**Kick-off: final drive with travel motor for the 20 to 25 tonne crawler excavators**

Each track of these excavators needs a final drive with its hydraulic travel motor, supplied as one unit that bolts to the track frame and drives the chain. We expect to build 3,000 units a year.

**Fixed by the machine**
- Frame: bore 350 mm, 20 M24 bolts on a 420 mm circle. Everything inboard of the frame face must pass through that bore and reach no more than 180 mm from the face.
- Chain: pitch 190 mm, bushes 59 mm, running 120 mm outboard of the frame face. The frame suits a sprocket pitch circle of 690 to 715 mm.
- Shoes are 800 mm wide. Nothing may stand out past their edge, 400 mm from the chain's middle.
- Oil: 343 bar and 210 l/min for each track, on two 1 inch SAE code 61 flanges. There is a 35 bar pilot line (G1/4) and a case drain (G1/2) at up to 3 bar.

**What it must do**
- Pull at least 85 kN at the chain.
- Travel at 4.5 km/h or more on level ground.
- Hold a 25 tonne machine on a 25 degree slope with the engine off, with two units sharing the load and no action by the driver.
- Never run away downhill.
- Work in mud and standing water, with oil from -20 to 90 °C.
- Allow gear oil changes, and repairs to the valves and gears, with the unit on the machine.

**Mass and cost**
- Aim for 350 kg without the sprocket, because workshops and transport have to handle it.
- Works cost aim: 3,500 euros complete, at the yearly volume above.

Processes and suppliers are open. Please come back with a layout, the reasons for it, and a plain list of what it does not meet.

**Design reasoning**

## The chain sets the sprocket

With one tooth for each 190 mm pitch, 11 teeth give a pitch circle of 674 mm and 12 give 734. Both miss the frame's 690 to 715. With 23 teeth and a bush in every second gap it is 190 / sin(360°/23) = 704 mm. The count is odd, so the bushes change gaps every turn and all the gaps share the wear.

## Pull and speed do not fit one gear

- 85 kN at 352 mm is 29.9 kN m. With 85% mechanical efficiency assumed, displacement times ratio must be at least 2π × 35.2 kN m / 34.3 MPa = 6,450 cm³ per sprocket turn.
- 4.5 km/h is 34.3 rpm. At 95% volumetric efficiency, 210 l/min allows at most 5,800 cm³.

So the drive needs two speeds.

- Parking: 25,000 × 9.81 × sin 25° / 2 = 51.8 kN a track, or 18.2 kN m at the sprocket.
- Descending that slope at 4.5 km/h releases 65 kW a track. That is too much for a parking brake, so the oil must hold the machine back.

## Layouts weighed

| Choice | Taken | Why the other loses |
|---|---|---|
| Motor type | Fast piston motor with reducer | A direct motor needs 5.5 litres a turn, and its brake must hold the full 18.2 kN m |
| Motor's place | Inside the fixed housing, with the hub turning round it | The motor's cavity is 186 mm long; inboard it alone exceeds 180 |
| Reducer | Two planetary stages | One stage with an 11-tooth sun gives 8.2:1 at most; a third, 74 mm long, would reach 438 mm from the chain |
| Output | Ring gear turns, last carrier fixed | A fixed ring needs a second, turning wall round it, which adds mass |
| Speed change | Swash plate tips between two stops | A gear shift needs clutches inside the reducer |

## One ring gear for both stages

Suns of 11 and 17 teeth work in a 79-tooth ring of module 4: (1 + 79/11)(1 + 79/17) - 1 = 45.2. The ring gear is also the drum wall, which serves the mass aim. The cost aim decides that both stages use the same teeth, so one broach cuts them right through. They also share 60 mm pin diameters and one planet washer.

The output stage has four planets, 80 mm wide. Its carrier takes 40.7 kN m into the housing through a 56-tooth spline, at about 41 MPa. Twenty M16 bolts clamp cover, ring gear and hub. Four 16 mm spring pins carry the torque: 4 × 85 kN × 0.181 m = 62 kN m, against 39.8 from the motor at full pressure.

The hub runs on two 240 x 310 x 33 angular contact bearings, and the chain line falls between their middles. Their lock nut is held by a plate with a tongue. The nut's 18 holes and the housing's five slots give steps of 4°, or 0.03 mm of setting.

## A motor that tips between 18 and 12 degrees

Nine 26 mm pistons on a 104 mm circle stroke 104 × tan 18° = 33.8 mm, which makes 161 cm³. At 12° it is 106 cm³. Torque is 34.3 MPa × 161 cm³ / 2π = 880 N m.

Pilot oil at 35 bar pushes the 10 mm speed spool with 275 N against a spring of at most 74 N. The spool feeds a 32 mm piston that tips the plate. Two check valves supply it from whichever motor line is at the higher pressure, so high speed also holds downhill. Oil under the shoes carries about nine tenths of their load.

## Holding and descending

The brake sits on the barrel, where the slope asks for 18.2 kN m / 45.2 = 403 N m. Twelve springs press with 7.3 kN on the fourteen faces of seven discs: 0.1 × 7,300 × 14 × 0.086 m = 880 N m. As the pack wears the springs slacken, and at the piston's 4 mm limit 546 N m are left. Five discs would keep only 390 there and miss the slope.

A plug in the head opens a way to the brake piston for a depth gauge. With the engine off it reads 95.5 mm from the plug's seat when the pack is new. At 99 the pack is renewed, before the piston meets its stop at 99.5.

A counterbalance spool of 32 mm keeps the return shut until supply pressure reaches 13.6 bar, then opens it over a taper. If the machine overruns the pump, supply pressure falls and the taper closes. The spool opens the brake's port first, at 12 bar. Two relief valves set to 365 bar pass pressure peaks to the low side.

## Mud outside, two oils inside

A lip seal would run in grit, so a floating metal face seal behind a labyrinth closes the hub. It slides at about 0.7 m/s. A fluorocarbon lip seal rated for 5 bar parts motor oil from gear oil.

## Materials and processes

| Pieces | Material | Process and what it asks |
|---|---|---|
| Housing, hub, cover, lock nut, brake piston, head, valve body, caps | Ductile iron | Sand cast, machined; draft and stock |
| Carriers | Ductile iron GJS-600 | Sand cast, machined; through bore for the input broach, 8 mm relief behind the output's blind teeth |
| Sprocket | 42CrMo4 | Cast, turned, teeth hardened; teeth drafted from the middle |
| Ring gear | 42CrMo4 | Turned, broached, nitrided, ground |
| Suns, planets, motor shaft | 20MnCr5 | Turned, hobbed, case-hardened, ground; run-out for the hob |
| Planet pins, spools, poppets, relief sleeves, shock pistons, speed piston | 20MnCr5 | Turned, case-hardened, ground |
| Barrel, swash plate | 42CrMo4 | Forged, machined, hardened, the barrel then nitrided; faces and the barrel's bores finished |
| Pistons, retainer, ball guide, coupling | 42CrMo4 | Turned, nitrided; pistons ground |
| Bushes, shoes, port plate, speed pad | Bronze CuAl10; on the port plate, a facing on steel, which the model still draws as solid bronze | Turned; bushes ground, port plate's kidneys milled |
| Thrust plate | Bronze CuSn12 | Turned |
| Planet washers; sun washer | Phosphor bronze | 42,000 a year stamped; 3,000 laser cut |
| Brake discs and plates | Steel C45 | Stamped |
| Brake linings | Phenolic laminate | Laser cut, bonded |
| Lock plate; spring seats; tag | S355; C45; aluminium 5052 | Laser cut |
| Spool plugs; relief plugs | C45; 42CrMo4 | Turned, flats milled |
| Springs | Spring steel | Coiled |

Bearings, needle cages, seals, screws with their washers, pins, pivot balls, shims, orifices, small check valves, plugs and adaptors are bought.

## Order of assembly

1. Fit lip seal, speed piston, shaft and swash plate in the housing, then the barrel with its pistons.
2. Stack the brake, add its piston and springs, and bolt on the head and then the valve.
3. Press bearing outer rings, pins and ring gear into the hub on a press table, so that no force passes through the balls. Lower the hub onto the housing, then fit and lock the nut.
4. Fit coupling, output stage and input stage. Measure the stack, then fit shim, thrust plate and cover.
5. Fill, test, and bolt on the sprocket.

## Check against the brief

Every change named below must be made before release; the model still lacks them all.

| Target | Verdict |
|---|---|
| Frame, chain and hose connections | Met: 20 M24 bolts on 420 mm; pitch circle 704 mm, 120 mm outboard; two 1 inch code 61 flanges, G1/4 and G1/2 |
| Pass a 350 mm bore | Not yet shown: the housing's spigot is drawn at the full 350 mm and needs a clearance fit; what tolerance has your bore? Head and valve pass, but the pilot adaptor clears by only 0.7 mm; it can be fitted afterwards |
| 180 mm inboard | Met: 163 mm, over the tag's screws |
| 400 mm from chain's middle | Met: 364 mm, over the oil plugs |
| 85 kN | 880 N m × 45.2 × 0.85 / 0.352 m = 96 kN; efficiency to be tested |
| 4.5 km/h | 5.5 km/h by calculation; leakage to be tested |
| Hold on 25° | To be tested: with a friction of 0.1 it holds 880 N m when new and 546 N m at the piston's 4 mm limit, against 403. The pack is renewed at 3.5 mm of wear, gauged through the head |
| No running away | To be tested |
| Mud, -20 to 90 °C | To be tested |
| Service on the machine | Met: valve, head and cover unbolt in place, and the cover has two oil plugs, though a little old oil stays below the lower one |
| 350 kg without sprocket | **Missed**: about 433 kg (497 with it), because the castings have heavy solid sections. Housing, hub, carriers and head must be cored thinner; if that saves less than 83 kg, can your workshops and transport handle the rest? |
| 3,500 euros | Not costed; the single broach and the shared pin diameter and washers serve it. Castings, gears, bought parts and assembly must be priced before release |

Other weak spots, all still open:

- With 600 mm shoes the drum would stand 64 mm outside the track. Will any machine have them?
- The brake is fully lifted only at 11.8 bar above case pressure. With the drain at 3 bar it may still drag as the return opens. That wears the pack, so stiffer centring springs must keep the return shut until the brake has 11.8 + 3 = 14.8 bar. That takes at least 14.8 + 2.1 = 16.9 bar of supply, as the check valve holds back 2.1 when fully open. The loss in the spool's holes at 210 l/min comes on top and must be measured first.
- The relief springs reach about 1,150 MPa at the poppets' full lift, with little fatigue reserve. A broken one could let the machine run downhill, so they need thicker wire, still to be sized, and longer sleeves that still pass the frame's bore.
- The output gears' flanks see an estimated 1,580 MPa at full torque and the barrel's nose, before nitriding, has an estimated safety of 1.3. Both need endurance tests. Case-hardened flanks endure only about 1,500 MPa without limit, so the gears' life must first be worked out from the machine's travel loads, and the output gears widened if it is too short. The brake holds through that nose, and shaft and ball guide leave no room for a thicker wall, so the barrel is nitrided. How much that adds, the test must show. It must include stops by a new brake, which at a friction above 0.1 loads the nose with more than the motor's 880 N m.

design.py (build123d, millimetres) builds the pieces and their assembly, and ends with product, the parts list, where each made piece names the folder of its shop programs. Its other words: bodies: what moves as one, the first standing still; joins: how the copies of a body hold; joints: a tree, each at 0 in the pose drawn; stops: copies that meet at the end of a range; loops: pins that close a linkage; couples: gears, screws, belts and cables; followers: pushed along until they touch; springs: their two ends; order: each copy with the way it comes from, and how far; show: about six seconds of the product at work; stands: false if it is held, hung or bolted down; mounted: what a wall, door or bench holds; along: threaded on before the wire is fixed; planet: wheels on a carrier; part_of: the larger machine; yearly: how many are made in a year; spec: the ratings, loads, sizes and flows of such a product; fills: oil, gas, sand, potting or vacuum in a vessel, not drawn; tolerances: datums, sizes and fits that matter, by piece. Part 1 of 3:

FILE: design.py
"""Excavator final drive: two-speed piston motor, parking brake, counterbalance valve, two planetary stages and sprocket."""
from collections import namedtuple
from math import acos, cos, degrees, pi, radians, sin, tan

from build123d import *


# The unit is drawn along z, from the frame face (z = 0) toward the valve; x is to the right and y up.
UP, DOWN = (0, 0, 1), (0, 0, -1)
FROM_BASE = (Align.CENTER, Align.CENTER, Align.MIN)
FIT, PILOT_FIT, GRIP = 0.02, 0.06, 0.015  # running clearance, clearance of the large pilots, and interference of bearing seats, each a side
CORD, GROOVE_W, GROOVE_D = 3, 4, 2.35  # O-rings of 90 Shore and their grooves
FINE_CORD, FINE_GROOVE_W, FINE_GROOVE_D = 2, 2.7, 1.55
LEAD_IN, LEAD_ANGLE = 0.7, 30  # the cone that leads an O-ring into its bore
BREAK = 0.5  # chamfer on the cut edges that a hand or a seal meets
Thread = namedtuple("Thread", "d pitch")
M3, M6, M8, M10, M12, M16, M20, M24 = Thread(3, 0.5), Thread(6, 1), Thread(8, 1.25), Thread(10, 1.5), Thread(12, 1.75), Thread(16, 2), Thread(20, 2.5), Thread(24, 3)
M8F, M10F, M22F, M27F, M30F, M240 = Thread(8, 1), Thread(10, 1), Thread(22, 1.5), Thread(27, 1.5), Thread(30, 1.5), Thread(240, 3)
G14, G38, G12 = Thread(13.16, 1.337), Thread(16.66, 1.337), Thread(20.96, 1.814)  # ISO 228

# Housing
FLANGE_R, SPIGOT_R, SPIGOT_H, RECESS_R, JOINT = 229, 175, 12, 149, -10
FRAME_CIRCLE_R, FRAME_BOLTS, FRAME_SINK, JACK_ANGLE = 210, 20, 27, 63
SKIRT_R, SKIRT_Z, FLANGE_BACK = 256, -48, -58
SEAL_FACE, SEAL_R, SEAL_W, TORIC = -74, 150, 19, 12.5  # floating seal
SEAL_MOUTH_R, SEAL_FLOOR_R = 168, 165  # its ramp in housing and hub
SPINDLE_R, HUB_BORE_R, MAIN_W, MAIN_IN, MAIN_OUT = 120, 155, 33, -92, -150  # main bearings 240 x 310 x 33
NUT_Z, NUT_W, NUT_R, NUT_HOLE_R, NUT_HOLES = MAIN_OUT - MAIN_W, 18, 145, 133, 18
LOCK_T, LOCK_SLOTS, LOCK_SLOT_W, LOCK_SLOT_R, LOCK_SLOT_CORNER = 4, 5, 20, 110, 5  # the nut's lock plate and its slots in the spindle
THREAD_END, SPLINE_FROM, SPLINE_TO, SPINDLE_END = NUT_Z - NUT_W - LOCK_T, -231, -253, -261

# Hub, ring gear, cover and sprocket
HUB_FRONT, HUB_END, RING_END, COVER_FLANGE, COVER_END = SEAL_FACE - 1, -280, -454, -464, -480
DRUM_R, PILOT_R, PILOT_H, DRUM_SEAL_R, DRUM_CIRCLE_R, DRUM_BOLTS = 195, 164, 5, 168.5, 181, 20
DRUM_PINS, DRUM_PIN_D, DRUM_PIN_L = 4, 16, 40  # spring pins that carry the torque from ring gear to hub
HUB_FLANGE_R, SEAT_R, SPROCKET_CIRCLE_R, SPROCKET_BOLTS = 245, 200, 225, 16
SPROCKET_TEETH, TIP_R, ROOT_R, GAP_R, FLANK, SPROCKET_TURN = 23, 358, 322.5, 38, 38, -5.5  # for bushes of 59
SPROCKET_Z, WEB_T, RIM_W, TIP_W, WEB_R, RIM_R = -120, 24, 66, 40, 280, 308
SPROCKET_SEAT = SPROCKET_Z + WEB_T / 2
COVER_FLOOR, OIL_PLUG_R, THRUST_R, THRUST_T = -464.5, 125, 55, 6
THRUST_SHIM = 1.5  # chosen from the measured stack, for an end float of 0.5 to 1 in the gear train

# Gears and splines, all of 20 degrees
Gear = namedtuple("Gear", "module teeth shift backlash", defaults=(0, 0.1))
SUN1, PLANET1, SUN2, PLANET2, RING = Gear(4, 11, 0.4, 0.15), Gear(4, 34, -0.4, 0.15), Gear(4, 17, 0.48, 0.15), Gear(4, 30, 0.05, 0.15), Gear(4, 79, -0.4)
SPINDLE_SPLINE, BRAKE_SPLINE, BARREL_SPLINE, DRIVE_SPLINE = Gear(4, 56), Gear(4, 38), Gear(1.25, 38), Gear(1.5, 23)
RING_ROOT = 0.3 * RING.module  # the radius at the root of the ring gear's teeth
RATIO = (1 + RING.teeth / SUN1.teeth) * (1 + RING.teeth / SUN2.teeth) - 1
PIN_R, CAGE_R, WASHER_R, WASHER_T, END_PLAY = 30, 34, 45, 2, 0.4  # needle cages 60 x 68
Stage = namedtuple("Stage", "sun planet angles centres z cages cage_w web cheek r pin_top")  # z: the web's inner face
STAGE1 = Stage(SUN1, PLANET1, (0, 120, 240), 90, -409, 1, 34, 20, 13.6, 138, 20)
STAGE2 = Stage(SUN2, PLANET2, (45, 135, 225, 315), 96, -287, 2, 40, 26, 15.6, 146, 22)
STUB_R, STUB_L, STUB_BOSS_R = 38, 34, 52  # the output sun's teeth, cut down, are the spline in the input carrier's boss
SUN_BORE_R, SUN_WASHER_R, SUN_WASHER_T, SUN_RECESS = 19.5, 38, 3, 2
COLLAR_H, SPLINE_RELIEF, LIFT_R, CROSS_PIN_Z, CROSS_PIN_D, CROSS_PIN_L = 57, 8, 126, 11, 8, 40
SLEEVE_R, SLEEVE_TOP, SLEEVE_END, SHAFT_END = 26, -229, -284.5, -261.5

# Motor
PISTONS, BORE_R, BORE_CIRCLE_R, SLOW, FAST = 9, 13, 52, 18, 12
PORT_FACE, BORE_FLOOR, BARREL_END, CENTRE, FLOOR = -18, -30, -117, -144, -196  # CENTRE: of the ring of ball joints
BARREL_R, KIDNEY_W, KIDNEY_ANGLE, PORT_ANGLE, PORT_PLATE_R, DOWEL_R, DOWEL_OUT = 71, 10, 63, 8, 74.5, 69, 5
NOTCH_FROM, NOTCH_TO, NOTCH_D = 66, 77.5, 2  # V notches at the kidneys' ends, through which a bore changes its pressure gradually
FACE_LAND, BACK_LAND = 3.5, 2.5  # beside the kidneys: the oil on them lifts barrel and port plate with about nine tenths of what presses them down
NOSE_R, NOSE_TIP_R, NOSE_CONE, NOSE_ROOT, NOSE_SPLINE = 31.5, 29, 13, 3, 22  # the barrel's spline is centred on the ball joints, so their side force cannot tip it
BUSH_R, BUSH_L, BUSH_GRIP, BUSH_CLOSING = 14.5, 60, 0.03, 0.02
PISTON_L, BALL_R, SHOE_H, SHOE_R, SHOE_T, SHOE_NECK_R, LIP_H = 95, 10, 17, 17, 4.5, 12, 4
GUIDE_R, GUIDE_BACK, GUIDE_BACK_R, RETAINER_R, RETAINER_T, RETAINER_CIRCLE_R, RETAINER_HOLE, RETAINER_CONE = 34, 22, 38.5, 73, 5, 53.3, 30, 20
GUIDE_SPRING_R, CAVITY_R, SWASH_R, SWASH_BORE_R, SWASH_BORE_Y = 35.5, 82, 74, 33, 2
PIVOT_X, PIVOT_Y, PIVOT_R, SPEED_FEED = 52, 25, 11, (-8, -86, -224)
SPEED_PISTON_R, SPEED_PISTON_Y, SPEED_PISTON_L, SPEED_POCKET, SPEED_PAD_H, SPEED_SOCKET = 16, -65, 26, 14, 3, 8
Roller = namedtuple("Roller", "bore outside width cone cup")
FRONT, REAR = Roller(45, 85, 20.75, 19, 16), Roller(30, 62, 21.25, 20, 17)  # ISO 355: 30209 and 32206
FRONT_Z, REAR_Z, LIP_SEAL_Z, LIP_R, LIP_SEAT_R, LIP_W, BEARING_SHIM = -217.75, 3, -228, 20, 31, 7, 1  # the shim is chosen to set the shaft's end play

# Parking brake
BRAKE_R, BRAKE_STEP_R, BRAKE_STEP, BRAKE_LIFT, BRAKE_WEAR, BRAKE_SPRING_R = 108, 97, -54, 1.5, 4, 84  # BRAKE_WEAR: the travel that a new pack leaves the piston
BRAKE_SPRINGS = [middle + a for middle in (0, 180) for a in (-45, -30, -15, 15, 30, 45)]
PACK_TOP, DISCS, CORE_T, LINING_T, PLATE_T, DISC_R, PLATE_BORE_R, LUGS, LUG_R, LUG_CIRCLE_R = -74, 7, 2, 0.8, 2.5, 91, 81.5, 18, 6, 90.5
DISC_T, OIL_SLOTS, OIL_SLOT_W, OIL_SLOT_L = CORE_T + 2 * LINING_T, 12, 3, 5
PACK_END = PACK_TOP - DISCS * DISC_T - (DISCS + 1) * PLATE_T

# Motor head
HEAD_R, HEAD_LOW, HEAD_HIGH, PAD, BOSS_Z, HEAD_PILOT, HEAD_CIRCLE_R = 138, 44, 74, 77, 15, -20, 123
LOW_SCREWS, HIGH_SCREWS = (17, 44, 136, 163, 213, 338), (69, 105, 229, 270, 290, 314)
BOSS_LEFT, BOSS_RIGHT, BOSS_TOP, BOSS_BOTTOM, DRAIN_X, DRAIN_Z = -100, 42, -78, -140, -134, 61
PILOT_Y, PILOT_Z = -116, 64  # the adaptors pass through the frame's bore, and their hoses over its bolts
OILWAY_Z, OILWAY, ORIFICE, SPEED_ENTRY_Y = 32, 5, 0.6, -124
FEED_X, FEED_Y, FEED_MOUTH = 24, -46, 84  # two check valves feed the speed spool from the kidney with the higher pressure
HEAD_DOWEL_D, HEAD_DOWEL_L, PISTON_DOWEL_R, JOINT_DOWEL = 8, 24, 98, (128, 188)  # they set the brake piston to the head, and the head to the housing
SPEED_P, SPEED_A, SPEED_T, BRAKE_PORT_R, BRAKE_RECESS_R = -56, -40, -20, 116, 114.5  # oilways
SPEED_R, SPEED_START, SPEED_L, SPEED_FLOOR, SPEED_STROKE = 5, -88, 47, -14, 8  # speed spool
SPEED_GROOVES = (4, 8, 12, 16, 44)  # they even out the pressure round its lands
DRAFT = 1

# Counterbalance valve, drawn from the middle of its spool
VALVE_BACK, SHOULDER, VALVE_FACE, POCKET_FLOOR = -38, 32, 45, 34
VALVE_Z = PAD - VALVE_BACK
SIDE, WAIST, VALVE_TOP, VALVE_FOOT, STEP_X, CREASE_Y, SCREW_SINK = 92, 76.5, 84, -41.5, -55, 66, 17
VALVE_SCREWS = [(x, y) for x in (-64, 0, 64) for y in (-29, 29)]
PORT_X, PORT_Y, PORT_PAD_X, FLANGE_BOLTS = 43, -66, 81, (52.4, 26.2)  # SAE J518 code 61, 1 inch, 345 bar
GAUGE_X, GAUGE_Y, VENT, TAG, TAG_SCREW_X = 36, 28, (-72, 54), (37, 18, 1), 14.5
CAP_L, CAP_W, CAP_SCREWS = 37, 62, [(u, v) for u in (-23, 23) for v in (-24, 24)]
RELIEF_Y, RELIEF_COLLAR_R, RELIEF_COLLAR, RELIEF_HEX, RELIEF_TOP = 59, 22, 12, 36, 30
SPOOL_R, SPOOL_LAND, SPOOL_END, SPOOL_STROKE, CHAMBER_R, CHAMBER_END, SEAT_T = 16, 71, 84, 8, 21, 119, 3
# The brake's port opens after 1 of the stroke and the return after 3; the taper then meters it by 13 mm2 a mm
CENTRE_LAND, TAPER_FROM, TAPER_TO, TAPER_D, CONTROL_EDGE, EDGE_R, EDGE_W = 3.5, 27, 30, 0.4, 33, 19, 4
SPRING_SEAT_R, DAMPER_R, DAMPER_D = 18.5, 19.8, 1  # the damping orifice opens outside the spring seat
MOTOR_GALLERY, SUPPLY_GALLERY, RELIEF_GALLERY, GALLERY_R, MOTOR_PORT = (12, 24), (35, 53), (50, 72), 24, (26, 42)
CHECK_SEAT, CHECK_SEAT_R, CHECK_R, CHECK_L, CHECK_LIFT, PLUG_L = 38, 7.5, 10, 24, 7, 15
RELIEF_SEAT, RELIEF_SEAT_R, RELIEF_STEM_R, RELIEF_BORE_R, RELIEF_NOSE_R, RELIEF_NOSE, RELIEF_LIFT = -40, 5.25, 4.5, 9, 12.5, -54, 2
SHOCK_R, SHOCK_L, SHOCK_STROKE, RELIEF_JET, RELIEF_PLUG_L = 10, 11, 6, 0.5, 12  # a relief blows at 60 to 120 bar for the 0.1 s of its shock piston's stroke
RELIEF_SHIM = 2  # chosen on the bench for 365 bar; each mm gives 32 bar

Spring = namedtuple("Spring", "wire outer coils free fitted")
BRAKE_SPRING, CENTRING_SPRING = Spring(3.2, 17, 7, 47.5, 37), Spring(5.6, 41, 3.5, 59, 45)  # the brake's port opens at 12 bar, which lifts the brake, and the return at 13.6
RELIEF_SPRING, GUIDE_SPRING = Spring(3.5, 17.5, 7.5, 51.5, 46), Spring(1.2, 7, 14, 39, 27)
CHECK_SPRING, SPEED_SPRING, PAD_SPRING = Spring(1, 11, 6, 32, 22), Spring(1.2, 9, 9, 34, 27), Spring(1.6, 13, 10, 42, 27)


def polar(r, angle, z=0):
    return (r * cos(radians(angle)), r * sin(radians(angle)), z)


def circle_of(r, count, z=0, start=0):
    return [polar(r, start + 360 * k / count, z) for k in range(count)]


def section(*corners):
    """Half section to revolve about z. A corner is (r, z), (r, z, chamfer) or (r, z, -radius)."""
    with BuildSketch(Plane.XZ) as half:
        Polygon(*[corner[:2] for corner in corners], align=None)
        for r, z, *size in corners:
            if size:
                (chamfer if size[0] > 0 else fillet)(half.vertices().sort_by_distance((r, z, 0))[0], abs(size[0]))
    return half.sketch


def band(r0, r1, z0, z1):
    return section((r0, z0), (r1, z0), (r1, z1), (r0, z1))


Holes = namedtuple("Holes", "places along d depth thread thread_depth seat fit pointed sink", defaults=(None, 0, None, False, False, 0))  # seat: (d, depth)


def tapped(places, along, thread, depth, seat=None):
    return Holes(places, along, round((thread.d - thread.pitch) * 20) / 20, depth + 2.5 * thread.pitch, thread, depth, seat)


def mouth(h):
    return h.seat[0] if h.seat else h.thread.d if h.thread else h.d


def broken(h):
    """The same holes, with the edge of their mouths broken."""
    return h._replace(sink=mouth(h) + 2 * BREAK)


def drill(table):
    steps = [(h, step) for h in table for step in ((h.d, h.depth), h.thread and (h.thread.d, h.thread_depth), h.seat) if step]
    points = [Solid.make_cone(h.d / 2, 0, 0.3 * h.d, Plane(place, z_dir=h.along).offset(h.depth)) for h in table if h.pointed for place in h.places]
    sinks = [Solid.make_cone(h.sink / 2, mouth(h) / 2, (h.sink - mouth(h)) / 2, Plane(place, z_dir=h.along)) for h in table if h.sink for place in h.places]
    add([Solid.make_cylinder(d / 2, depth, Plane(place, z_dir=h.along)) for h, (d, depth) in steps for place in h.places] + points + sinks, mode=Mode.SUBTRACT)


def slanted(start, end, d):
    """A hole from a face toward a point, drawn from just outside that face."""
    along = (Vector(end) - Vector(start)).normalized()
    return Holes([tuple(Vector(start) - 2 * along)], tuple(along), d, (Vector(end) - Vector(start)).length + 3, pointed=True)


def rim(part, way):
    """The outline of the face that lies furthest that way."""
    return part.faces().sort_by(Axis((0, 0, 0), way))[-1].outer_wire()


def tip_r(gear):
    return gear.module * (gear.teeth / 2 + gear.shift + 1)


def root_r(gear):
    return gear.module * (gear.teeth / 2 + gear.shift - 1.25)


def flank(gear, inner, outer, shares=(0, 0.2, 0.45, 0.7, 1)):
    """Radius and half angle of a tooth, at places up its involute."""
    pitch, pressure = gear.module * gear.teeth / 2, radians(20)
    base = pitch * cos(pressure)
    half = (gear.module * (pi / 2 + 2 * gear.shift * tan(pressure)) - gear.backlash) / (2 * pitch) + tan(pressure) - pressure
    radii = [inner + (outer - inner) * share for share in shares]
    return [(r, degrees(half - tan(a := acos(min(1, base / r))) + a)) for r in radii]


def curved_teeth(gear, side, corner=0):
    """Outline of a wheel with this flank, this radius at its tips, and a tooth on +x."""
    (root, foot), (tip, land), step = side[0], side[-1], 360 / gear.teeth
    with BuildSketch() as wheel:
        with BuildLine(mode=Mode.PRIVATE) as tooth:
            for way in (-1, 1):
                Spline(*[polar(r, way * a) for r, a in side])
            ThreePointArc(*[polar(tip, way * land) for way in (-1, 0, 1)])
            if corner:
                fillet(tooth.vertices().group_by(Axis.X)[-1], corner)
            Line(polar(root, foot), polar(root, step - foot))
        make_face([edge.rotate(Axis.Z, k * step) for k in range(gear.teeth) for edge in tooth.edges()])
    return wheel.sketch


def teeth(gear):
    """Outline of a hobbed wheel."""
    side = flank(gear, root_r(gear) + 0.3 * gear.module, tip_r(gear))
    foot = min(side[0][1] + degrees(0.22 * gear.module / root_r(gear)), 0.48 * 360 / gear.teeth)
    return curved_teeth(gear, [(root_r(gear), foot), *side])


def tooth_corners(gear, side):
    return [polar(r, 360 * k / gear.teeth + way * a)[:2] for k in range(gear.teeth) for way in (-1, 1) for r, a in side[::-way]]


def toothed_bore(gear, play=0.1, outer=None):
    """Corners of the broach for an inner spline that takes this wheel."""
    side = flank(gear._replace(backlash=-play), spline_bore_r(gear), outer or tip_r(gear) + 0.1 * gear.module)
    return tooth_corners(gear, side[::2] if gear.module < 2 or gear.teeth > 35 else side)


def spline_bore_r(gear):
    return root_r(gear) + 0.45 * gear.module


def window(stage):
    return stage.cages * stage.cage_w + 2 * WASHER_T + END_PLAY


def radial(angle, r):
    """A plane that looks outward at r from the axis; its y runs along the axis."""
    return Plane(polar(r, angle), x_dir=polar(1, angle + 90), z_dir=polar(1, angle))


RING_FLANK = flank(RING._replace(backlash=-0.15), spline_bore_r(RING), tip_r(RING) + 0.25 * RING.module, [k / 8 for k in range(9)])
STUB_TEETH = [(-x, -y) for x, y in toothed_bore(SUN2, outer=STUB_R + 0.4)]

# ---------------------------------------------------------------- housing, hub and sprocket
SPEED_PAD_Z = FLOOR - SPEED_PAD_H
SPEED_FOOT_Z = SPEED_PAD_Z - BALL_R + SPEED_SOCKET - SPEED_PISTON_L
SPEED_BORE_Z, SPEED_SPRING_Z = SPEED_FOOT_Z - 1, SPEED_FOOT_Z + SPEED_POCKET - PAD_SPRING.fitted
HOUSING_HOLES = [
    tapped(circle_of(FRAME_CIRCLE_R, FRAME_BOLTS), DOWN, M24, 36)._replace(sink=FRAME_SINK),
    tapped(circle_of(FRAME_CIRCLE_R, 2, 0, JACK_ANGLE), DOWN, M16, 24),
    tapped([polar(HEAD_CIRCLE_R, a, JOINT) for a in LOW_SCREWS + HIGH_SCREWS], DOWN, M16, 29.5),
    Holes([polar(*JOINT_DOWEL, JOINT)], DOWN, HEAD_DOWEL_D + 0.2, HEAD_DOWEL_L / 2 + 1),
    Holes([(BRAKE_PORT_R, 0, JOINT)], DOWN, OILWAY, JOINT - BRAKE_STEP - 1),  # to the brake
    Holes([(0, SPEED_PISTON_Y, FLOOR)], DOWN, 2 * SPEED_PISTON_R, FLOOR - SPEED_BORE_Z, fit=True),
    Holes([(0, SPEED_PISTON_Y, SPEED_BORE_Z)], DOWN, PAD_SPRING.outer + 1, SPEED_BORE_Z - SPEED_SPRING_Z),
    tapped([(SPEED_FEED[0], -root_r(SPINDLE_SPLINE), SPEED_FEED[2])], (0, 1, 0), M8F, 8),
    Holes([(SPEED_FEED[0], -root_r(SPINDLE_SPLINE), SPEED_FEED[2])], (0, 1, 0), OILWAY, 42),
    slanted((SPEED_A, SPEED_ENTRY_Y, JOINT), SPEED_FEED, OILWAY),  # to the speed piston
]
PIVOTS = [(side * PIVOT_X, PIVOT_Y) for side in (-1, 1)]
NECK_R, CUP_SHOULDER_R = root_r(SPINDLE_SPLINE) - 0.2, 39  # the shoulder leaves a puller the edge of the cup
LOCK_ANGLES, LOCK_SLOT_L = [360 * k / LOCK_SLOTS for k in range(LOCK_SLOTS)], 2 * (LOCK_T + LOCK_SLOT_CORNER + 1)
HOUSING_INSIDE = [
    (RECESS_R, SPIGOT_H, 1), (RECESS_R, JOINT), (BRAKE_R, JOINT, 1.5), (BRAKE_R, BRAKE_STEP + 5), (BRAKE_RECESS_R, BRAKE_STEP + 5), (BRAKE_RECESS_R, BRAKE_STEP),
    (BRAKE_STEP_R, BRAKE_STEP, 1.5), (BRAKE_STEP_R, PACK_TOP + 2), (DISC_R + 1, PACK_TOP + 2), (DISC_R + 1, PACK_END), (CAVITY_R, PACK_END), (CAVITY_R, FLOOR),
    (FRONT.outside / 2 - GRIP, FLOOR, 1), (FRONT.outside / 2 - GRIP, FRONT_Z), (CUP_SHOULDER_R, FRONT_Z), (CUP_SHOULDER_R, FRONT_Z - 2), (LIP_SEAT_R, FRONT_Z - 2, 1),
    (LIP_SEAT_R, LIP_SEAL_Z), (SLEEVE_R + 2, LIP_SEAL_Z), (SLEEVE_R + 2, SPINDLE_END)]
HOUSING_OUTSIDE = [
    (NECK_R - 2, SPINDLE_END), (NECK_R - 2, SPLINE_TO), (tip_r(SPINDLE_SPLINE), SPLINE_TO), (tip_r(SPINDLE_SPLINE), SPLINE_FROM), (NECK_R, SPLINE_FROM),
    (NECK_R, THREAD_END), (SPINDLE_R, THREAD_END, 2), (SPINDLE_R, NUT_Z + 1), (SPINDLE_R + GRIP, NUT_Z + 2), (SPINDLE_R + GRIP, MAIN_IN),
    (SPINDLE_R + 13, MAIN_IN), (SPINDLE_R + 13, SEAL_FACE + SEAL_W, 6),
    (SEAL_FLOOR_R, SEAL_FACE + SEAL_W), (SEAL_MOUTH_R, SEAL_FACE + 1, BREAK), (186, SEAL_FACE + 1, BREAK), (190, FLANGE_BACK), (HUB_FLANGE_R, FLANGE_BACK),
    (HUB_FLANGE_R + 3, HUB_FRONT + 4, BREAK), (SKIRT_R, HUB_FRONT + 4, BREAK), (SKIRT_R, SKIRT_Z), (FLANGE_R + 1, -8), (FLANGE_R, 0, BREAK), (SPIGOT_R, 0), (SPIGOT_R, SPIGOT_H, 3)]


def make_housing():
    with BuildPart() as housing:
        revolve(section(*HOUSING_INSIDE, *HOUSING_OUTSIDE))
        with BuildSketch(Plane.XY.offset(SPLINE_TO)):
            Circle(SPINDLE_R)
            add(teeth(SPINDLE_SPLINE), mode=Mode.SUBTRACT)
        extrude(amount=SPLINE_FROM - SPLINE_TO, mode=Mode.SUBTRACT)
        with BuildSketch(Plane.XY.offset(PACK_END)):  # scallops for the lugs of the brake plates
            with PolarLocations(LUG_CIRCLE_R, LUGS):
                Circle(LUG_R)
        extrude(amount=BRAKE_STEP - PACK_END, mode=Mode.SUBTRACT)
        with BuildSketch(*[radial(a, LOCK_SLOT_R) for a in LOCK_ANGLES]):
            with Locations((0, THREAD_END)):
                RectangleRounded(LOCK_SLOT_W, LOCK_SLOT_L, LOCK_SLOT_CORNER)
        extrude(amount=SPINDLE_R - LOCK_SLOT_R + 1, mode=Mode.SUBTRACT)
        with Locations(*[(x, y, FLOOR) for x, y in PIVOTS]):
            Sphere(PIVOT_R, mode=Mode.SUBTRACT)
        drill(HOUSING_HOLES)
    return housing.part


DRUM_PIN_HOLES = Holes(circle_of(DRUM_CIRCLE_R, DRUM_PINS, HUB_END, 180 / DRUM_BOLTS), UP, DRUM_PIN_D, DRUM_PIN_L / 2 + 1)
HUB_HOLES = [tapped(circle_of(DRUM_CIRCLE_R, DRUM_BOLTS, HUB_END), UP, M16, 40), DRUM_PIN_HOLES,
             tapped(circle_of(SPROCKET_CIRCLE_R, SPROCKET_BOLTS, SPROCKET_SEAT), UP, M20, HUB_FRONT - SPROCKET_SEAT + 5)]
HUB_SECTION = [
    (SEAL_MOUTH_R, HUB_FRONT, BREAK), (SEAL_FLOOR_R, SEAL_FACE - SEAL_W), (HUB_BORE_R - GRIP, SEAL_FACE - SEAL_W, 1), (HUB_BORE_R - GRIP, MAIN_IN - MAIN_W), (HUB_BORE_R - 11, MAIN_IN - MAIN_W),
    (HUB_BORE_R - 11, MAIN_OUT), (HUB_BORE_R - GRIP, MAIN_OUT), (HUB_BORE_R - GRIP, NUT_Z), (HUB_BORE_R + 4, NUT_Z - 8), (HUB_BORE_R + 4, HUB_END - PILOT_H),
    (PILOT_R - PILOT_FIT, HUB_END - PILOT_H, 1), (PILOT_R - PILOT_FIT, HUB_END), (DRUM_R, HUB_END, BREAK), (DRUM_R, SPROCKET_SEAT - WEB_T - 6), (SEAT_R - 0.15, SPROCKET_SEAT - WEB_T),
    (SEAT_R - 0.15, SPROCKET_SEAT), (HUB_FLANGE_R, SPROCKET_SEAT, 2), (HUB_FLANGE_R, HUB_FRONT, 2), (204, HUB_FRONT), (202, FLANGE_BACK - 4, BREAK), (193, FLANGE_BACK - 4, BREAK), (190, HUB_FRONT)]


def make_hub():
    """Carries the sprocket on the main bearings; its rib is the seal's labyrinth."""
    with BuildPart() as hub:
        revolve(section(*HUB_SECTION))
        drill(HUB_HOLES)
    return hub.part


SPROCKET_HOLES = [Holes(circle_of(SPROCKET_CIRCLE_R, SPROCKET_BOLTS, WEB_T / 2, -SPROCKET_TURN), DOWN, 22, WEB_T)]
SPROCKET_SIDE = [(SEAT_R, WEB_T / 2), (WEB_R, WEB_T / 2), (RIM_R, RIM_W / 2), (ROOT_R + 2, RIM_W / 2), (TIP_R, TIP_W / 2)]
GAP_APEX = ROOT_R + GAP_R - GAP_R / sin(radians(FLANK))
GAP = [(GAP_APEX, 0), *[(TIP_R + 8, way * (TIP_R + 8 - GAP_APEX) * tan(radians(FLANK))) for way in (-1, 1)]]


def sprocket_section():
    with BuildSketch(Plane.XZ) as half:
        Polygon(*SPROCKET_SIDE, (TIP_R + 0.5, 0), *[(r, -z) for r, z in SPROCKET_SIDE[::-1]], align=None)
        fillet(half.vertices().filter_by_position(Axis.X, WEB_R - 1, WEB_R + 1), 25)
        fillet(half.vertices().filter_by_position(Axis.X, RIM_R - 1, RIM_R + 1), 5)
    return half.sketch


def sprocket_ring():
    """The teeth are cast, with draft both ways from the middle."""
    with BuildPart() as ring:
        revolve(sprocket_section())
        with BuildPart(mode=Mode.PRIVATE) as gap:
            with BuildSketch() as plan:
                Polygon(*GAP, align=None)
                fillet(plan.vertices().sort_by(Axis.X)[0], GAP_R)
            extrude(amount=RIM_W / 2 + 1, taper=-1.2)
            mirror(about=Plane.XY)
        with PolarLocations(0, SPROCKET_TEETH, 180 / SPROCKET_TEETH):
            add(gap.part, mode=Mode.SUBTRACT)
    return ring.part


def make_sprocket():
    with BuildPart() as sprocket:
        add(sprocket_ring())
        drill(SPROCKET_HOLES)
    return sprocket.part


NUT_TAPS, NUT_RELIEF = [tapped(circle_of(NUT_HOLE_R, NUT_HOLES, -NUT_W, 180 / NUT_HOLES), UP, M8, NUT_W + 3)], 5
LOCK_X, LOCK_Y, _ = polar(NUT_HOLE_R, 180 / NUT_HOLES)


def make_lock_nut():
    """Sets the main bearings. Its holes take the spanner, and then the lock plate's screws."""
    with BuildPart() as nut:
        revolve(section((SPINDLE_R, -NUT_RELIEF), (SPINDLE_R + 0.5, -NUT_RELIEF), (SPINDLE_R + 0.5, 0), (SPINDLE_R + 13, 0), (NUT_R, -3), (NUT_R, -NUT_W, 1), (SPINDLE_R, -NUT_W)))
        drill(NUT_TAPS)
    return nut.part


def make_lock_plate():
    """Its tongue lies in a slot of the spindle. Holes and slots line up every 4 degrees, or 0.03 of the bearings' setting."""
    with BuildPart() as plate:
        with BuildSketch() as plan:
            Rectangle(2 * (LOCK_X - SPINDLE_R - 1), 2 * LOCK_Y + 20)
            Rectangle(LOCK_X - LOCK_SLOT_R - 1, LOCK_SLOT_W - 0.5, align=(Align.MAX, Align.CENTER))
            fillet(plan.vertices(), 1.5)
            with GridLocations(0, 2 * LOCK_Y, 1, 2):
                Circle(4.5, mode=Mode.SUBTRACT)
        extrude(amount=LOCK_T)
    return plate.part


# ---------------------------------------------------------------- reducer
RING_HOLES = [Holes(circle_of(DRUM_CIRCLE_R, DRUM_BOLTS, HUB_END), DOWN, 17.5, HUB_END - RING_END), DRUM_PIN_HOLES._replace(along=DOWN),
              tapped(circle_of(DRUM_CIRCLE_R, 2, RING_END, 180 / DRUM_BOLTS), UP, M12, 24)]  # bolts, pins, and two threads to lift and draw it by
RING_SECTION = [(spline_bore_r(RING) - 0.2, HUB_END - PILOT_H - 1), (PILOT_R, HUB_END - PILOT_H - 1), (PILOT_R, HUB_END), (DRUM_R, HUB_END, 1),
                (DRUM_R, RING_END, 1), (PILOT_R, RING_END), (PILOT_R, RING_END + PILOT_H + 1), (spline_bore_r(RING) - 0.2, RING_END + PILOT_H + 1)]
RING_GROOVES = [(DRUM_SEAL_R - GROOVE_W / 2, DRUM_SEAL_R + GROOVE_W / 2, z, z + GROOVE_D) for z in (HUB_END - GROOVE_D, RING_END)]


def make_ring_gear():
    with BuildPart() as ring:
        revolve(section(*RING_SECTION))
        for groove in RING_GROOVES:
            revolve(band(*groove), mode=Mode.SUBTRACT)
        with BuildSketch():
            add(curved_teeth(RING, RING_FLANK, RING_ROOT))
        extrude(amount=RING_END, mode=Mode.SUBTRACT)
        drill(RING_HOLES)
    return ring.part


OIL_PLUGS = circle_of(OIL_PLUG_R, 2, COVER_END, 90)
THRUST_Z = COVER_FLOOR - THRUST_T / 2
SHIM_Z = THRUST_Z - THRUST_SHIM
COVER_HOLES = [Holes(circle_of(DRUM_CIRCLE_R, DRUM_BOLTS, COVER_FLANGE), UP, 17.5, RING_END - COVER_FLANGE), tapped(OIL_PLUGS, UP, G12, COVER_FLOOR - COVER_END + 4)]
COVER_SECTION = [(0, SHIM_Z), (THRUST_R, SHIM_Z), (THRUST_R, COVER_FLOOR), (PILOT_R - 16, COVER_FLOOR), (PILOT_R - 10, RING_END + PILOT_H), (PILOT_R - PILOT_FIT, RING_END + PILOT_H, 1),
                 (PILOT_R - PILOT_FIT, RING_END), (DRUM_R, RING_END, BREAK), (DRUM_R, COVER_FLANGE, 1), (PILOT_R + 2, COVER_FLANGE, -2), (PILOT_R, COVER_END, 1), (0, COVER_END)]  # the bolts' heads lie below its face


def make_cover():
    with BuildPart() as cover:
        revolve(section(*COVER_SECTION))
        drill(COVER_HOLES)
    return cover.part


def make_thrust_plate():
    with BuildPart() as plate:
        revolve(section((0, 0), (THRUST_R + 0.045, 0, 0.5), (THRUST_R + 0.045, THRUST_T / 2), (THRUST_R - 1, THRUST_T / 2), (THRUST_R - 1, THRUST_T), (0, THRUST_T)))
    return plate.part


def carrier_holes(stage):
    end = -window(stage) - stage.cheek
    return [Holes([polar(stage.centres, a, end) for a in stage.angles], UP, 2 * PIN_R, stage.pin_top - end, fit=True),
            *[Holes([polar(stage.r, a, CROSS_PIN_Z)], polar(-1, a), CROSS_PIN_D, stage.r - stage.centres - PIN_R + 2) for a in stage.angles]]


WINDOW_CORNER, WINDOW_FLOOR = 10, 20


def window_width(stage):
    return 2 * round(tip_r(stage.planet) + 6)


def carrier(stage, outline, spline, spline_from, more_holes=()):
    """Web and cheek on posts; the planets slide in through the windows between them."""
    with BuildPart() as cage:
        revolve(section(*outline))
        with BuildSketch(*[radial(a, WINDOW_FLOOR) for a in stage.angles]):
            with Locations((0, -window(stage) / 2)):
                RectangleRounded(window_width(stage), window(stage), WINDOW_CORNER)
        extrude(amount=stage.r, mode=Mode.SUBTRACT)
        with BuildSketch(Plane.XY.offset(spline_from)):
            Polygon(*spline, align=None)
        extrude(amount=COLLAR_H, mode=Mode.SUBTRACT)
        drill([*carrier_holes(stage), *more_holes])
    return cage.part


CHEEK1_R, CHEEK2_R, STUB_BORE_R, COLLAR_BORE_R = STUB_R + 5, STUB_BOSS_R + 3, spline_bore_r(SUN2) - 0.5, spline_bore_r(SPINDLE_SPLINE) - 0.2
CARRIER1_END, CARRIER2_END = (-window(stage) - stage.cheek for stage in (STAGE1, STAGE2))
COLLAR_TEETH = STAGE2.web + SPLINE_RELIEF
CARRIER1_SECTION = [(STUB_BORE_R, 0), (STUB_BORE_R, STUB_L), (STUB_BOSS_R, STUB_L, 1), (STUB_BOSS_R, STAGE1.web, -2), (STAGE1.r, STAGE1.web, 1), (STAGE1.r, CARRIER1_END, 1), (CHEEK1_R, CARRIER1_END), (CHEEK1_R, 0)]
CARRIER2_SECTION = [
    (SUN_WASHER_R + 0.3, 0), (SUN_WASHER_R + 0.3, SUN_RECESS), (SLEEVE_R + 2, SUN_RECESS), (SLEEVE_R + 2, STAGE2.web), (tip_r(SPINDLE_SPLINE) + 2, STAGE2.web), (tip_r(SPINDLE_SPLINE) + 2, COLLAR_TEETH),
    (COLLAR_BORE_R, COLLAR_TEETH), (COLLAR_BORE_R, COLLAR_H), (STAGE2.r, COLLAR_H, 1), (STAGE2.r, CARRIER2_END, 1), (CHEEK2_R, CARRIER2_END), (CHEEK2_R, 0)]
LIFTING_HOLES = [tapped(circle_of(LIFT_R, 2, CARRIER2_END), UP, M12, 24)]


def make_input_carrier():
    return carrier(STAGE1, CARRIER1_SECTION, STUB_TEETH, 0)


def make_output_carrier():
    """The teeth in its collar end in a relief, into which their cutter runs out."""
    return carrier(STAGE2, CARRIER2_SECTION, toothed_bore(SPINDLE_SPLINE), COLLAR_TEETH, LIFTING_HOLES)


def planet(stage):
    with BuildPart() as wheel:
        with BuildSketch():
            add(teeth(stage.planet))
            Circle(CAGE_R, mode=Mode.SUBTRACT)
        extrude(amount=-stage.cages * stage.cage_w)
    return wheel.part


def make_input_planet():
    return planet(STAGE1)


def make_output_planet():
    return planet(STAGE2)


PIN_BORE_R = 9


def pin_holes(stage):
    """An oil hole, and one right through for the spring pin, which is driven on into it to free the planet pin."""
    return [Holes([(PIN_R, 0, -window(stage) / 2)], (-1, 0, 0), 5, PIN_R), Holes([(PIN_R, 0, CROSS_PIN_Z)], (-1, 0, 0), CROSS_PIN_D, 2 * PIN_R + 4)]


def planet_pin(stage):
    end = -window(stage) - stage.cheek + 0.5
    with BuildPart() as pin:
        revolve(section((PIN_BORE_R, stage.pin_top), (PIN_R - 0.005, stage.pin_top, 1), (PIN_R - 0.005, end, 1), (PIN_BORE_R, end)))
        drill(pin_holes(stage))
    return pin.part


def make_input_pin():
    return planet_pin(STAGE1)


def make_output_pin():
    return planet_pin(STAGE2)


def tube(inner, outer, height):
    with BuildPart() as ring:
        with BuildSketch():
            Circle(outer)
            Circle(inner, mode=Mode.SUBTRACT)
        extrude(amount=height)
    return ring.part


def make_planet_washer():
    return tube(PIN_R + 0.2, WASHER_R, WASHER_T)


def make_sun_washer():
    return tube(SUN_BORE_R, SUN_WASHER_R, SUN_WASHER_T)


def hobbed(outline, *wheels):
    """A turned blank with teeth between two heights: each wheel is (gear, from, to)."""
    with BuildPart() as blank:
        revolve(section(*outline))
        for gear, low, high in wheels:
            with BuildSketch(Plane.XY.offset(low)):
                Circle(tip_r(gear) + 1)
                add(teeth(gear), mode=Mode.SUBTRACT)
            extrude(amount=high - low, mode=Mode.SUBTRACT)
    return blank.part


SUN_WASHER_Z = STAGE2.z + SUN_RECESS - SUN_WASHER_T
SUN2_TOP, SUN2_STEP, SUN2_END = SUN_WASHER_Z - 0.2, STAGE1.z + STUB_L + 0.1, STAGE1.z + 0.5
SUN2_TEETH = [(SUN2, SUN2_END, SUN2_TOP)]


def make_output_sun():
    return hobbed([(SUN_BORE_R, SUN2_TOP), (tip_r(SUN2), SUN2_TOP), (tip_r(SUN2), SUN2_STEP), (STUB_R, SUN2_STEP), (STUB_R, SUN2_END), (SUN_BORE_R, SUN2_END)], *SUN2_TEETH)


DRIVE_NECK_R, DRIVE_SPLINE_L = root_r(DRIVE_SPLINE) - 0.1, 20
SUN1_TOP, SUN1_END, SUN1_SHANK_R = SHAFT_END - 0.5, THRUST_Z + THRUST_T + 0.5, root_r(SUN1) - 0.4
SUN1_TEETH = [(DRIVE_SPLINE, SUN1_TOP - DRIVE_SPLINE_L, SUN1_TOP), (SUN1, STAGE1.z - window(STAGE1), STAGE1.z - 0.5)]


def make_input_sun():
    (_, spline_end, _), (_, low, high) = SUN1_TEETH
    return hobbed([(0, SUN1_TOP), (tip_r(DRIVE_SPLINE), SUN1_TOP, 1), (tip_r(DRIVE_SPLINE), spline_end), (DRIVE_NECK_R, spline_end), (DRIVE_NECK_R, spline_end - 14), (SUN1_SHANK_R, spline_end - 22),
                   (SUN1_SHANK_R, high), (tip_r(SUN1), high), (tip_r(SUN1), low), (SUN1_SHANK_R, low), (SUN1_SHANK_R, SUN1_END, 2), (0, SUN1_END)], *SUN1_TEETH)


def make_coupling():
    with BuildPart() as sleeve:
        Cylinder(SLEEVE_R, SLEEVE_TOP - SLEEVE_END, align=FROM_BASE)
        chamfer(sleeve.edges().filter_by(GeomType.CIRCLE), 1)
        with BuildSketch():
            Polygon(*toothed_bore(DRIVE_SPLINE), align=None)
        extrude(amount=SLEEVE_TOP - SLEEVE_END, mode=Mode.SUBTRACT)
    return sleeve.part


# ---------------------------------------------------------------- motor
NOSE_END, GUIDE_NOSE, GUIDE_STEP, SPLINE_RAMP = CENTRE + 1 - NOSE_SPLINE / 2, -21, -13, 3
BARREL_SPLINE_TOP, NOSE_FOOT, GUIDE_PLAY = NOSE_END + NOSE_SPLINE, BARREL_END - NOSE_ROOT, 0.15
SHAFT_TEETH = [(BARREL_SPLINE, CENTRE + GUIDE_NOSE - SPLINE_RAMP, BARREL_SPLINE_TOP + 2 * SPLINE_RAMP), (DRIVE_SPLINE, SHAFT_END, SHAFT_END + DRIVE_SPLINE_L)]
SHAFT_TOP, REAR_SHOULDER, FRONT_SHOULDER = REAR_Z - 1, REAR_Z - REAR.width, FRONT_Z + FRONT.width


def make_motor_shaft():
    """It tilts about 4 minutes of arc in its bearings at full pressure."""
    (_, low, high), (_, _, drive_top) = SHAFT_TEETH
    waist, spline, collar = root_r(BARREL_SPLINE) - 0.1, tip_r(BARREL_SPLINE), FRONT.bore / 2 + 4.5
    return hobbed([(0, SHAFT_TOP), (REAR.bore / 2 + GRIP, SHAFT_TOP, 1), (REAR.bore / 2 + GRIP, REAR_SHOULDER), (waist, REAR_SHOULDER), (waist, high), (spline, high - SPLINE_RAMP),
                   (spline, low + SPLINE_RAMP), (waist, low), (waist, low - 10), (collar, low - 20), (collar, FRONT_SHOULDER), (FRONT.bore / 2 + GRIP, FRONT_SHOULDER), (FRONT.bore / 2 + GRIP, FRONT_Z + 1, 1), (LIP_R, FRONT_Z + 1),
                   (LIP_R, LIP_SEAL_Z, 1.5), (DRIVE_NECK_R, LIP_SEAL_Z), (DRIVE_NECK_R, drive_top), (tip_r(DRIVE_SPLINE), drive_top), (tip_r(DRIVE_SPLINE), SHAFT_END, 1), (0, SHAFT_END)], *SHAFT_TEETH)


BARREL_TEETH = [(BRAKE_SPLINE, BARREL_END, PACK_TOP - 1)]
BARREL_HOLES = [Holes(circle_of(BORE_CIRCLE_R, PISTONS, BARREL_END), UP, 2 * BORE_R + 1, BORE_FLOOR - BARREL_END, seat=(2 * BUSH_R, BUSH_L)),
                Holes(circle_of(GUIDE_SPRING_R, PISTONS, NOSE_FOOT, 180 / PISTONS), UP, GUIDE_SPRING.outer + 0.5, CENTRE + GUIDE_BACK + GUIDE_SPRING.fitted - NOSE_FOOT)]


def arc_slots(count, half_angle, r=BORE_CIRCLE_R, width=KIDNEY_W, first=0):
    """Evenly spaced on a circle; the first lies at this angle from +x."""
    with BuildSketch() as slots:
        for k in range(count):
            with BuildLine(mode=Mode.PRIVATE) as arc:
                CenterArc((0, 0), r, first + 360 * k / count - half_angle, 2 * half_angle)
            SlotArc(arc.edges()[0], width)
    return slots.sketch


def kidneys():
    return arc_slots(2, KIDNEY_ANGLE)


def land_edges(land):
    return BORE_CIRCLE_R - KIDNEY_W / 2 - land, BORE_CIRCLE_R + KIDNEY_W / 2 + land


def barrel_section():
    (gear, low, high), = BARREL_TEETH
    bore, relief, body, (inner, outer) = spline_bore_r(BARREL_SPLINE) - 0.2, tip_r(BARREL_SPLINE) + 0.45, BARREL_R - 0.2, land_edges(FACE_LAND)
    return [(relief, PORT_FACE - 3), (inner, PORT_FACE - 3), (inner, PORT_FACE), (outer, PORT_FACE), (body, PORT_FACE - 3), (body, high), (tip_r(gear), high), (tip_r(gear), low, 1),
            (NOSE_R, BARREL_END, -NOSE_ROOT), (NOSE_R, NOSE_END + NOSE_CONE), (NOSE_TIP_R, NOSE_END, 0.5),
            (bore, NOSE_END), (bore, BARREL_SPLINE_TOP), (relief, BARREL_SPLINE_TOP)]


def make_barrel():
    with BuildPart() as barrel:
        add(hobbed(barrel_section(), *BARREL_TEETH))
        with BuildSketch():
            Polygon(*toothed_bore(BARREL_SPLINE), align=None)
        extrude(amount=NOSE_END, mode=Mode.SUBTRACT)
        drill(BARREL_HOLES)
        with BuildSketch(Plane.XY.offset(PORT_FACE)):
            add(arc_slots(PISTONS, PORT_ANGLE))
        extrude(amount=BORE_FLOOR - PORT_FACE, mode=Mode.SUBTRACT)
    return barrel.part


def make_barrel_bush():
    """Drawn as it is ground. Pressing it in closes its bore by BUSH_CLOSING a side, which leaves the piston its running clearance."""
    bore, r = BORE_R + BUSH_CLOSING, BUSH_R + BUSH_GRIP
    with BuildPart() as bush:
        revolve(section((bore, 0, 0.4), (r, 0), (r, BUSH_L, 0.6), (bore, BUSH_L)))
    return bush.part


PISTON_NECK_R, PISTON_NECK_ROOT, PISTON_HOLLOW_R, PISTON_HOLLOW, PISTON_JET = 7, 3.5, 7.5, 22, 2.5
SOLE_R, SOLE_POCKET_R, SOLE_POCKET, SOLE_BEVEL = 15, 10.5, 0.6, 1  # the sole's land stays on the swash plate in both speeds


def make_piston():
    """From the centre of its ball. Oil passes through it to the shoe."""
    r = BORE_R - FIT
    with BuildPart() as piston:
        Sphere(BALL_R - FIT)
        revolve(section((0, 0), (PISTON_NECK_R, 0), (PISTON_NECK_R, 12, -PISTON_NECK_ROOT), (r, 15), (r, PISTON_L, 0.5), (0, PISTON_L)))
        split(bisect_by=Plane.XY.offset(0.7 - BALL_R))
        drill([Holes([(0, 0, PISTON_L)], DOWN, PISTON_JET, PISTON_L + BALL_R, seat=(2 * PISTON_HOLLOW_R, PISTON_L - PISTON_HOLLOW))])
    return piston.part


def make_shoe(swaged=True):
    """From the centre of its socket. The lip is swaged over the ball; the oil under its sole carries nine tenths of the load."""
    lip = [(SHOE_NECK_R, 0), (SHOE_NECK_R - 1.4, LIP_H)] if swaged else [(SHOE_NECK_R, 0), (SHOE_NECK_R - 0.9, LIP_H)]
    with BuildPart() as shoe:
        revolve(section((1, SOLE_POCKET - SHOE_H), (SOLE_POCKET_R, SOLE_POCKET - SHOE_H), (SOLE_POCKET_R, -SHOE_H), (SOLE_R, -SHOE_H), (SHOE_R, SOLE_BEVEL - SHOE_H),
                        (SHOE_R, SHOE_T - SHOE_H), (SHOE_NECK_R, SHOE_T - SHOE_H), *lip, (1, LIP_H)))
        Sphere(BALL_R, mode=Mode.SUBTRACT)
        if not swaged:
            Cylinder(BALL_R, LIP_H, align=FROM_BASE, mode=Mode.SUBTRACT)
    return shoe.part


RETAINER_UNDER = SHOE_T - SHOE_H + 0.05
RETAINER_TOP = RETAINER_UNDER + RETAINER_T
RETAINER_HOLES = [Holes(circle_of(RETAINER_CIRCLE_R, PISTONS, RETAINER_TOP), DOWN, RETAINER_HOLE, RETAINER_T)]


def make_retainer():
    """From the centre of the ball guide, which bears in its cone."""
    slope = radians(RETAINER_CONE)
    seat = [((GUIDE_R + FIT + z * sin(slope)) / cos(slope), z) for z in (RETAINER_UNDER, RETAINER_TOP)]
    with BuildPart() as plate:
        revolve(section(*seat, (RETAINER_R, RETAINER_TOP), (RETAINER_R, RETAINER_UNDER)))
        drill(RETAINER_HOLES)
    return plate.part

def make_ball_guide():
    """The springs bear on its flared back; its bore follows the barrel's nose."""
    bore = NOSE_R + GUIDE_PLAY
    with BuildPart() as guide:
        Sphere(GUIDE_R)
        split(bisect_by=Plane.XY.offset(GUIDE_NOSE))
        revolve(section((0, 0), (GUIDE_R, 0), (GUIDE_R, 8), (GUIDE_BACK_R, 13), (GUIDE_BACK_R, GUIDE_BACK), (0, GUIDE_BACK)))
        split(bisect_by=Plane.XY.offset(GUIDE_BACK), keep=Keep.BOTTOM)
        revolve(section((0, GUIDE_STEP), (NOSE_TIP_R + GUIDE_PLAY, GUIDE_STEP), (bore, GUIDE_STEP + NOSE_CONE), (bore, GUIDE_BACK), (0, GUIDE_BACK)), mode=Mode.SUBTRACT)
        with BuildSketch():
            Polygon(*toothed_bore(BARREL_SPLINE), align=None)
        extrude(amount=GUIDE_R, both=True, mode=Mode.SUBTRACT)
    return guide.part


SWASH_FACE = CENTRE - FLOOR - SHOE_H / cos(radians(SLOW))  # its height on the axis


def make_swash_plate():
    """Lies on its back in low speed, and on the flat beyond the pivots in high speed."""
    with BuildPart() as plate:
        Cylinder(SWASH_R, SWASH_R, align=FROM_BASE)
        split(bisect_by=Plane.XY.offset(SWASH_FACE).rotated((SLOW, 0, 0)), keep=Keep.BOTTOM)
        split(bisect_by=Plane((0, PIVOT_Y, 0)).rotated((SLOW - FAST, 0, 0)))
        with Locations((0, SWASH_BORE_Y)):
            Hole(SWASH_BORE_R)
        with Locations(*PIVOTS):
            Sphere(PIVOT_R + FIT, mode=Mode.SUBTRACT)
    return plate.part


def make_speed_piston():
    """From its foot, whose waist lets the oil in."""
    r, pocket = SPEED_PISTON_R - FIT, PAD_SPRING.outer / 2 + 0.5
    with BuildPart() as piston:
        revolve(section((pocket, 0), (r - 3, 0), (r - 3, 5), (r, 5, 0.6), (r, SPEED_PISTON_L, 0.5), (0, SPEED_PISTON_L), (0, SPEED_POCKET), (pocket, SPEED_POCKET)))
        with Locations((0, 0, SPEED_PAD_Z - SPEED_FOOT_Z)):
            Sphere(BALL_R, mode=Mode.SUBTRACT)
    return piston.part


def make_speed_pad():
    """Rocks in the speed piston, so that it lies flat on the swash plate at every angle."""
    with BuildPart() as pad:
        Sphere(BALL_R - FIT)
        split(bisect_by=Plane.XY, keep=Keep.BOTTOM)
        Cylinder(BALL_R - FIT, SPEED_PAD_H, align=FROM_BASE)
    return pad.part


PORT_PLATE_BORE_R, PORT_PLATE_T, BLEED_W, BLEED_D, BLEED_R = REAR.outside / 2 + 0.05, JOINT - PORT_FACE, 6, 3, 38
DOWEL_HOLE = Holes([(0, DOWEL_R, PORT_PLATE_T)], DOWN, 6.2, DOWEL_OUT + 1)  # blind, so that the plate seats one way only
NOTCHES = [[polar(BORE_CIRCLE_R, middle + way * a, z) for a, z in ((NOTCH_FROM, NOTCH_D), (NOTCH_TO, 0))] for middle in (0, 180) for way in (-1, 1)]  # keel of each, from deep to tip


def port_plate_section(bore=PORT_PLATE_BORE_R):
    (inner, outer), t = land_edges(BACK_LAND), PORT_PLATE_T
    return section((bore, 0), (PORT_PLATE_R, 0), (PORT_PLATE_R, t - 1), (outer, t - 1), (outer, t), (inner, t), (inner, t - 1), (bore, t - 1))


def make_port_plate():
    """A hole and a groove between the kidneys drain the room inside the barrel."""
    with BuildPart() as plate:
        revolve(port_plate_section())
        with BuildSketch():
            add(kidneys())
            with Locations((0, -BLEED_R)):
                Circle(BLEED_W / 2)
        extrude(amount=PORT_PLATE_T, mode=Mode.SUBTRACT)
        with BuildSketch(Plane.XY.offset(PORT_PLATE_T)):
            with Locations((0, -BLEED_R)):
                Rectangle(BLEED_W, PORT_PLATE_R, align=(Align.CENTER, Align.MAX))
        extrude(amount=-BLEED_D, mode=Mode.SUBTRACT)
        for deep, tip in NOTCHES:
            along = Vector(tip) - Vector(deep)
            with BuildSketch(Plane(deep, x_dir=UP, z_dir=(along.X, along.Y, 0))):
                Polygon((0, 0), (-2 * NOTCH_D, -2 * NOTCH_D), (-2 * NOTCH_D, 2 * NOTCH_D), align=None)
            extrude(amount=along.length, dir=along.normalized(), mode=Mode.SUBTRACT)
        drill([DOWEL_HOLE])
    return plate.part


# ---------------------------------------------------------------- parking brake
def make_brake_disc():
    """The steel core; a lining is bonded to each face."""
    with BuildPart() as disc:
        with BuildSketch():
            Circle(DISC_R)
            Polygon(*toothed_bore(BRAKE_SPLINE, 0.3), align=None, mode=Mode.SUBTRACT)
        extrude(amount=CORE_T)
    return disc.part


def make_brake_lining():
    """Its slots let the oil out from under it."""
    bore = PLATE_BORE_R + 0.5
    with BuildPart() as lining:
        with BuildSketch():
            Circle(DISC_R - 0.5)
            Circle(bore, mode=Mode.SUBTRACT)
            with PolarLocations(bore, OIL_SLOTS, 180 / OIL_SLOTS):
                SlotOverall(2 * OIL_SLOT_L, OIL_SLOT_W, mode=Mode.SUBTRACT)
        extrude(amount=LINING_T)
    return lining.part


def make_brake_plate():
    with BuildPart() as plate:
        with BuildSketch():
            Circle(DISC_R)
            with PolarLocations(LUG_CIRCLE_R, LUGS):
                Circle(LUG_R - 0.2)
            Circle(PLATE_BORE_R, mode=Mode.SUBTRACT)
        extrude(amount=PLATE_T)
    return plate.part
